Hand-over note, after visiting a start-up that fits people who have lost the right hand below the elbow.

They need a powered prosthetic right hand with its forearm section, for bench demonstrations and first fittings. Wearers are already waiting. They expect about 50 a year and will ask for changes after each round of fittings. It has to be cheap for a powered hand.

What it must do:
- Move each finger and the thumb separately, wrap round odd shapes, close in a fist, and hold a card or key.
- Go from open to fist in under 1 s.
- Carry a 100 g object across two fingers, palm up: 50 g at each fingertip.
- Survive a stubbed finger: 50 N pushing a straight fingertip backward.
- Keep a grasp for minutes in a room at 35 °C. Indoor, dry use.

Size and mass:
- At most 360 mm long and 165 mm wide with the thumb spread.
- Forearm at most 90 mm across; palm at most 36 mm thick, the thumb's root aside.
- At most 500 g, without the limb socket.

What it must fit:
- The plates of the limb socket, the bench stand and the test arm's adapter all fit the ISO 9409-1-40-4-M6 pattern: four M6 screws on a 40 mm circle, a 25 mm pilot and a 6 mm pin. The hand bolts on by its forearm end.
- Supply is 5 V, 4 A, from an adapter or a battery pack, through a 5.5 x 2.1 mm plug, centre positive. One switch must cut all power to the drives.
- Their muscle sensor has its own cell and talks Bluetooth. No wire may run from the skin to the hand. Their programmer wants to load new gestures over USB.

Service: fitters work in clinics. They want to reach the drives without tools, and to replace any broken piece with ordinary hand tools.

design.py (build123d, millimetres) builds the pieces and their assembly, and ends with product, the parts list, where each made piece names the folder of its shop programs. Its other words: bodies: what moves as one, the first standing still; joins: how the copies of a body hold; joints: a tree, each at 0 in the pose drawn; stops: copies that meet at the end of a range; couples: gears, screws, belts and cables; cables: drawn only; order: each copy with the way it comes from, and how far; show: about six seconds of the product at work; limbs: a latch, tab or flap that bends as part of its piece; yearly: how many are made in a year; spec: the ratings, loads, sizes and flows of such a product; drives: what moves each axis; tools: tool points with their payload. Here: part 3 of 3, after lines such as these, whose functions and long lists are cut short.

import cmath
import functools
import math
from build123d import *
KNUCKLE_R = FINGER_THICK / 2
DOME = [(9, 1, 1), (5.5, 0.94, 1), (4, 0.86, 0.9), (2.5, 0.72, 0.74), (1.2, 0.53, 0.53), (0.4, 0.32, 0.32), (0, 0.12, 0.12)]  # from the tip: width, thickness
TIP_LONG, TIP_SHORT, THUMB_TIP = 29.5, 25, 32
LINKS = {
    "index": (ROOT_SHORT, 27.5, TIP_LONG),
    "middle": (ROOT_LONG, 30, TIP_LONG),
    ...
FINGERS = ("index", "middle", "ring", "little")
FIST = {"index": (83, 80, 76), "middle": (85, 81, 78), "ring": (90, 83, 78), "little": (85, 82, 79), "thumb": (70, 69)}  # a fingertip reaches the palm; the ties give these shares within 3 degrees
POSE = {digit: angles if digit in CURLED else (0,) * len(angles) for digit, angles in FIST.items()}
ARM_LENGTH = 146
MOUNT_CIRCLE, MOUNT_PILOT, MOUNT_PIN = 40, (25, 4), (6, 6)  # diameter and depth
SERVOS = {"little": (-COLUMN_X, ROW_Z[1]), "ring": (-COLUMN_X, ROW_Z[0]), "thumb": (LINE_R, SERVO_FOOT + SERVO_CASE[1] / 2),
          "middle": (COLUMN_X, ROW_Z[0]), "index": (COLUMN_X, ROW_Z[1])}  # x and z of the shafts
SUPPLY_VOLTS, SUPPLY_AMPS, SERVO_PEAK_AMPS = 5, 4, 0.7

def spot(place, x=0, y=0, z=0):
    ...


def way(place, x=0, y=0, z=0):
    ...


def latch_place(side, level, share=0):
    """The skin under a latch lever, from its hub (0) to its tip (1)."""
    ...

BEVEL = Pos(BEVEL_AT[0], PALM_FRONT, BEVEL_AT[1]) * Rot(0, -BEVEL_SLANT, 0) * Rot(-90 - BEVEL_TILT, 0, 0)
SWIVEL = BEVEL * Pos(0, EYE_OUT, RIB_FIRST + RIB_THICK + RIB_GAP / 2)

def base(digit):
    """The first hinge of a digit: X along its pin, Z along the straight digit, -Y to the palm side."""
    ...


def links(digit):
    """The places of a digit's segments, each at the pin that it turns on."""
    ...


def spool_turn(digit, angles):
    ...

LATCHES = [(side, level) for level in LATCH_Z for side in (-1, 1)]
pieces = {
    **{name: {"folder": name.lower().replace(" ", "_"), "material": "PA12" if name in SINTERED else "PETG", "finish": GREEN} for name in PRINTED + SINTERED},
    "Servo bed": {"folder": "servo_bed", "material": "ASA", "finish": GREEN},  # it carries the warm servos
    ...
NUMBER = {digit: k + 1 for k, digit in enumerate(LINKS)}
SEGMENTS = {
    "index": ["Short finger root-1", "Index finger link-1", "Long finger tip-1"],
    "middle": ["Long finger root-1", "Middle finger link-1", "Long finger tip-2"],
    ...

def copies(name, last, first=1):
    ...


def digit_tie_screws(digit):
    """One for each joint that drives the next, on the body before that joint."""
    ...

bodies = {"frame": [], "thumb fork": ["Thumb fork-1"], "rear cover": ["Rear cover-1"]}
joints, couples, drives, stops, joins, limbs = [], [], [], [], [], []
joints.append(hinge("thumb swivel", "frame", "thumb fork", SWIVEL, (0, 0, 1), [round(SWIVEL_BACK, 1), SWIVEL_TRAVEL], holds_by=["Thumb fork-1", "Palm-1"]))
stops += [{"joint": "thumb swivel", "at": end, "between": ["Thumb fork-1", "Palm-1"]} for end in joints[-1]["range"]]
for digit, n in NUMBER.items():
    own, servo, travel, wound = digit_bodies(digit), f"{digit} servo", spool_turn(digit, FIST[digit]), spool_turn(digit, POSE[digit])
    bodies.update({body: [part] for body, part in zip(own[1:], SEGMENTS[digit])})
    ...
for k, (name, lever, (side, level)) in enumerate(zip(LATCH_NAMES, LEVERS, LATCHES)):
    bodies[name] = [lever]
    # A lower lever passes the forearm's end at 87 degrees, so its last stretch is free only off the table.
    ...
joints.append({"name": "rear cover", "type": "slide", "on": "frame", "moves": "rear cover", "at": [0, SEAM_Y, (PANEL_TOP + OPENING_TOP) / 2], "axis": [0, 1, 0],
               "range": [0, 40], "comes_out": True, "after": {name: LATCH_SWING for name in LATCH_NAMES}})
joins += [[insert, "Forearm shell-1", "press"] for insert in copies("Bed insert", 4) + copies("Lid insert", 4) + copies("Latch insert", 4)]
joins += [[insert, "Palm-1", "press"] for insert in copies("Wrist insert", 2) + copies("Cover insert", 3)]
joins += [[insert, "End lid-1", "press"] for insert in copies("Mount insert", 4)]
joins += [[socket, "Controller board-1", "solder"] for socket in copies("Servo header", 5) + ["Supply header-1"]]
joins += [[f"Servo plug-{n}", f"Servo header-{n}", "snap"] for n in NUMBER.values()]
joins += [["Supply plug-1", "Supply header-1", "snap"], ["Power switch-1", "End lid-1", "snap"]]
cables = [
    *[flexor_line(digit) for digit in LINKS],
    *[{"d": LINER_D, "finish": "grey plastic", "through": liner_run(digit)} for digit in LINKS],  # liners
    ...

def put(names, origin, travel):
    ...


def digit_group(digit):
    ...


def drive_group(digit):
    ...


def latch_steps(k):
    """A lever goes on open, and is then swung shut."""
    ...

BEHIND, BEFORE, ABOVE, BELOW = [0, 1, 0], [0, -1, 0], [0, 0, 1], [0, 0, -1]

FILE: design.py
# Lines, ties and cords are threaded with each digit, and the knuckles' ties are clamped before the palm cover goes on. The liners go in before the bed; then each line
#   is knotted, dropped into its spool's end and wound on by its servo. The leads are plugged in with the lid held just under the shell;
#   the steps list the rigid pieces alone, and the servo plugs with the board
order = [
    *[digit_group(digit) for digit in LINKS],
    {"group": "hand", "steps": [
        {"put": ["Palm-1"]},
        put(copies("Wrist insert", 2), BELOW, 12), put(copies("Cover insert", 3), BEHIND, 12),
        *[step for finger in ("middle", "ring", "index", "little") for step in (put(f"@{finger}", way(base(finger), z=1), 45), put(f"Lug screw-{NUMBER[finger]}", way(base(finger), y=1), 25))],
        *[put(digit_tie_screws(finger)[0], way(base(finger), y=1), 25) for finger in FINGERS],
        put("@thumb", way(BEVEL, y=1), 30), put("Swivel screw-1", way(SWIVEL, z=-1), 25), put("Swivel bush-1", way(SWIVEL, z=1), 25),
        *[put(name, way(SWIVEL, z=1), 25) for name in (*copies("Swivel spring", 2), "Swivel nut-1")]]},
    *[drive_group(digit) for digit in LINKS],
    {"group": "drives", "steps": [{"put": ["Servo bed-1"]}, *[put(f"@{digit} drive", BEFORE, 40) for digit in LINKS], put(copies("Servo screw", 10), BEHIND, 25)]},
    {"group": "board", "steps": [{"put": ["Controller board-1"]}, put(copies("Servo header", 5) + ["Supply header-1"], ABOVE, 10)]},
    {"group": "controller", "steps": [
        {"put": ["End lid-1"]}, put(copies("Mount insert", 4), BELOW, 12),
        {"put": ["@board"], "path": [[0, -3, 0], [0, 0, 35]]}, put(copies("Board screw", 3), ABOVE, 35),
        put("Power jack-1", BEHIND, 25), {"put": ["Jack nut-1"], "path": [[0, -12, 0], [0, 0, 25]]}, put("Power switch-1", BEHIND, 28),
        put(copies("Servo plug", 5) + ["Supply plug-1"], ABOVE, 30)]},
    {"put": ["Forearm shell-1"]},
    put(copies("Lid insert", 4), BELOW, 12), put(copies("Bed insert", 4), BEHIND, 45),
    *[put(f"Latch insert-{k + 1}", way(latch_place(*latch), z=1), 12) for k, latch in enumerate(LATCHES)],
    put("Wrist guide-1", ABOVE, 10), put("@hand", ABOVE, 15), put(copies("Wrist screw", 2), BELOW, ARM_LENGTH + 10),
    put("@drives", BEHIND, 55), put(copies("Bed screw", 4), BEHIND, 45),
    put("@controller", BELOW, 40), put(copies("Lid screw", 4), BELOW, 15),
    put("Palm cover-1", BEHIND, 20), put(copies("Cover screw", 3), BEHIND, 20),
    put("Rear cover-1", BEHIND, 35),
    *[step for k in range(len(LATCHES)) for step in latch_steps(k)],
]


def gesture(seconds, swivel=0, **closed):
    """closed: how far each digit is drawn in, from 0 (straight) to 1 (a fist)."""
    move = {f"{digit} servo": closed.get(digit, 0) * spool_turn(digit, FIST[digit]) - spool_turn(digit, POSE[digit]) for digit in LINKS}
    return {"move": {**move, "thumb swivel": swivel}, "seconds": seconds}


product = {
    "name": "3D-printed prosthetic hand",
    "yearly": 50,
    "pieces": pieces,
    "bodies": bodies,
    "joins": joins,
    "joints": joints,
    "limbs": limbs,
    "stops": stops,
    "couples": couples,
    "drives": drives,
    # Palm up, this load, the finger and its cord ask 39.5 + 6.5 + 13.4 N mm of the straight knuckle: 14 N of line on its arm of 4.2, and with the losses
    #   0.06 N m of the servo's rated 0.18. The thumb presses on the side of the index with 4.7 N at rated torque and 9.6 N at the limit: 290 g and 590 g between bare tips.
    "tools": [{"on": SEGMENTS["middle"][-1], "at": spot(links("middle")[-1], 0, -KNUCKLE_R, TIP_LONG - DOME[0][0]), "payload_kg": 0.05}],  # half of a 100 g object
    "cables": cables,
    "order": order,
    "show": [
        gesture(0.9),
        gesture(0.7, index=0.75),
        gesture(0.7, index=0.75, thumb=0.48),  # the key pinch
        gesture(0.9, swivel=45),
        gesture(1.2, swivel=45, index=1, middle=1, ring=1, little=1, thumb=1),
        gesture(0.9, swivel=20, middle=1, ring=1, little=1),
        gesture(0.9, ring=1, little=1),
    ],
    "spec": {"grams": 400, "size": [148, None, 324], "volts": SUPPLY_VOLTS, "watts": SUPPLY_VOLTS * SERVO_PEAK_AMPS * len(SERVOS),
             "mates": [["End lid-1", f"PCD {MOUNT_CIRCLE}"]],
             "loads": [{"on": SEGMENTS["middle"][-1], "newtons": 50, "way": [0, 1, 0], "at": spot(links("middle")[-1], 0, -KNUCKLE_R, TIP_LONG - DOME[0][0])}]},  # a stubbed finger
}
